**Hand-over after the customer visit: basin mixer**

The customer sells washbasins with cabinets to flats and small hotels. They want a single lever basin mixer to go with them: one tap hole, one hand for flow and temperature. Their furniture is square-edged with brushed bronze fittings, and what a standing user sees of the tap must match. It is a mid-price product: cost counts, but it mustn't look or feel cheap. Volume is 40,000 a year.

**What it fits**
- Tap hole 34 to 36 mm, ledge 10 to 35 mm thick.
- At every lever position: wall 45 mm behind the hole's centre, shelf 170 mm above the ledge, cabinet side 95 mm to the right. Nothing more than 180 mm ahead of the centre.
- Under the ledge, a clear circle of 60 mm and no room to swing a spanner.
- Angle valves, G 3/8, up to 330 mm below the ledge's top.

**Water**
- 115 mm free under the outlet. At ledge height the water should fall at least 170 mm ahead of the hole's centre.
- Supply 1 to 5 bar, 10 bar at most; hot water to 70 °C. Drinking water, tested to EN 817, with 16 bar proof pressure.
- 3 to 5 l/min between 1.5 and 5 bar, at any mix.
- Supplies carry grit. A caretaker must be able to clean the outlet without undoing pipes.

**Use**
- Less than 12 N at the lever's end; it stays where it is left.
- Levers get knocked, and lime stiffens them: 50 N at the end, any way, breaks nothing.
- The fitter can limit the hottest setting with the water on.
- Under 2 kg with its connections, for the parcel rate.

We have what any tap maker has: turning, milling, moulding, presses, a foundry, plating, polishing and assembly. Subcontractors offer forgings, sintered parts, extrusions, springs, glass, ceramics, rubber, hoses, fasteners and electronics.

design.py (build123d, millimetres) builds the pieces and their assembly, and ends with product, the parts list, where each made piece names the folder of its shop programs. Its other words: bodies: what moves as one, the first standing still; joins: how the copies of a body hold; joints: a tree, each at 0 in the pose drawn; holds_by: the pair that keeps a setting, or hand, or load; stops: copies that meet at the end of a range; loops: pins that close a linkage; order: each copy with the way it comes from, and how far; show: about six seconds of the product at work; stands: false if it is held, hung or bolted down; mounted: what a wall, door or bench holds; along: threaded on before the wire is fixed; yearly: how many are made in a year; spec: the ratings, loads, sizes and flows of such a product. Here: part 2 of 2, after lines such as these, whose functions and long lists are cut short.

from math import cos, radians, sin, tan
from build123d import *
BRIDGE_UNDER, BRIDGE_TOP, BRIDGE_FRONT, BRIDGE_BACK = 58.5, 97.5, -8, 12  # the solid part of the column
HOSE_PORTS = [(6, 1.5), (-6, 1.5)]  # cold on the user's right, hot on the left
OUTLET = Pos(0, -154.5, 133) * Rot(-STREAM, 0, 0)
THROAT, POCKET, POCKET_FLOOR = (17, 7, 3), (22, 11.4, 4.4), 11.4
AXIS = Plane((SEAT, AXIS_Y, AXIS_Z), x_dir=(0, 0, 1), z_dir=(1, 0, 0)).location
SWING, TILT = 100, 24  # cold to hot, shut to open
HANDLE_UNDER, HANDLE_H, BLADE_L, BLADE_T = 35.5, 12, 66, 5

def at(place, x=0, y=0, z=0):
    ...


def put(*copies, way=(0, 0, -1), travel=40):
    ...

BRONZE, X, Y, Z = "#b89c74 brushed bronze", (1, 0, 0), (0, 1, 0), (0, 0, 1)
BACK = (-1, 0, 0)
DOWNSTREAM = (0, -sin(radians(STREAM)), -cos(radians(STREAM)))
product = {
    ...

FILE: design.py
    "order": [
        put("Body-1"), put("Shank-1"),
        {"group": "cartridge", "steps": [
            put("Cartridge shell-1"),
            {"group": "rocker", "steps": [put("Rotor-1"), put("Stem-1", way=(cos(radians(TILT / 4)), 0, sin(radians(TILT / 4)))),
                                          put("Pivot pin-1", way=Y)]},
            put("@rocker", way=BACK, travel=50), put("Carrier-1", way=BACK), put("Moving disc-1", way=BACK), put("Fixed disc-1", way=BACK),
            {"group": "base", "steps": [put("Cartridge base-1"), put("Ring seal-1", way=BACK), put("Ring seal-2", way=X)]},
            put("@base", way=BACK), {"put": ["Limit ring-1"], "path": [[5, 0, 0], [0, 0, 1], [30, 0, 0]]}]},
        put("@cartridge", way=X, travel=50),
        {"group": "nut", "steps": [put("Cartridge nut-1"), put("Nut O-ring-1", way=BACK), put("Sleeve O-ring-1", way=X)]},
        put("@nut", way=X),
        # The mounting set really goes on last, at the basin, threaded over one bent hose after the other
        put("Base seal-1", travel=70), put("Rubber washer-1"), put("Steel washer-1"), put("Ring nut-1"), put("Clamp screw-1", "Clamp screw-2"),
        *[step for k in (1, 2) for step in (
            {"group": f"hose {k}", "steps": [put(f"Hose-{k}"), put(f"Hose O-ring-{k}", way=Z), put(f"Hose washer-{k}")]}, put(f"@hose {k}", travel=140))],
        {"group": "outlet", "steps": [put("Outlet insert-1"), put("Outlet O-ring-1", "Flow regulator-1", way=[-v for v in DOWNSTREAM]), put("Gauze-1", way=DOWNSTREAM)]},
        put("@outlet", way=DOWNSTREAM), put("Outlet plate-1"), put("Plate screw-1"),
        put("Trim sleeve-1", way=X), put("Handle-1", way=X), put("Set screw-1"), put("Plug-1")],
    "show": [{"move": {"flow": TILT}, "seconds": 1.2}, {"move": {"mix": SWING}, "seconds": 1.6}, {"move": {"mix": SWING / 2}, "seconds": 1},
             {"move": {"flow": 0}, "seconds": 1.2}, {"move": {"mix": 0}, "seconds": 1}],
    "stands": False,
    "mounted": ["Body-1", "Base seal-1", "Rubber washer-1"],  # the clamp screws draw them on the basin, which is left out
    "spec": {
        "size": [None, 194, None],
        "mates": [["Shank-1", "M32x1.5"], ["Hose-1", "G3/8"], ["Hose-2", "G3/8"]],
        # Test pressure, and a hand's full force on limed-up discs and against the stops; the lever works with about 8 N
        "loads": [{"in": "Body-1", "bar": 16}, {"joint": "flow", "newtons": 50},
                  {"on": "Handle-1", "newtons": 50, "way": BACK, "at": at(AXIS, BLADE_L - 5, 0, HANDLE_UNDER + HANDLE_H)}, {"joint": "mix", "newton_metres": 3},
                  {"on": "Outlet insert-1", "newtons": 235, "way": DOWNSTREAM, "at": at(OUTLET, z=POCKET_FLOOR)}],  # 10 bar on the insert
        "work": [{"drive": "flow", "by": "finger", "out": "disc", "travel": 3.5, "newtons": 60}],
        "flows": [{"of": "water", "bar": 10, "in": at(Pos(x, y, BRIDGE_UNDER)), "out": at(OUTLET, z=5),
                   "open": {"flow": TILT, "mix": mix}, "shut": {"flow": 0, "mix": mix}, "bore": 2} for (x, y), mix in zip(HOSE_PORTS, (0, SWING))]},
}
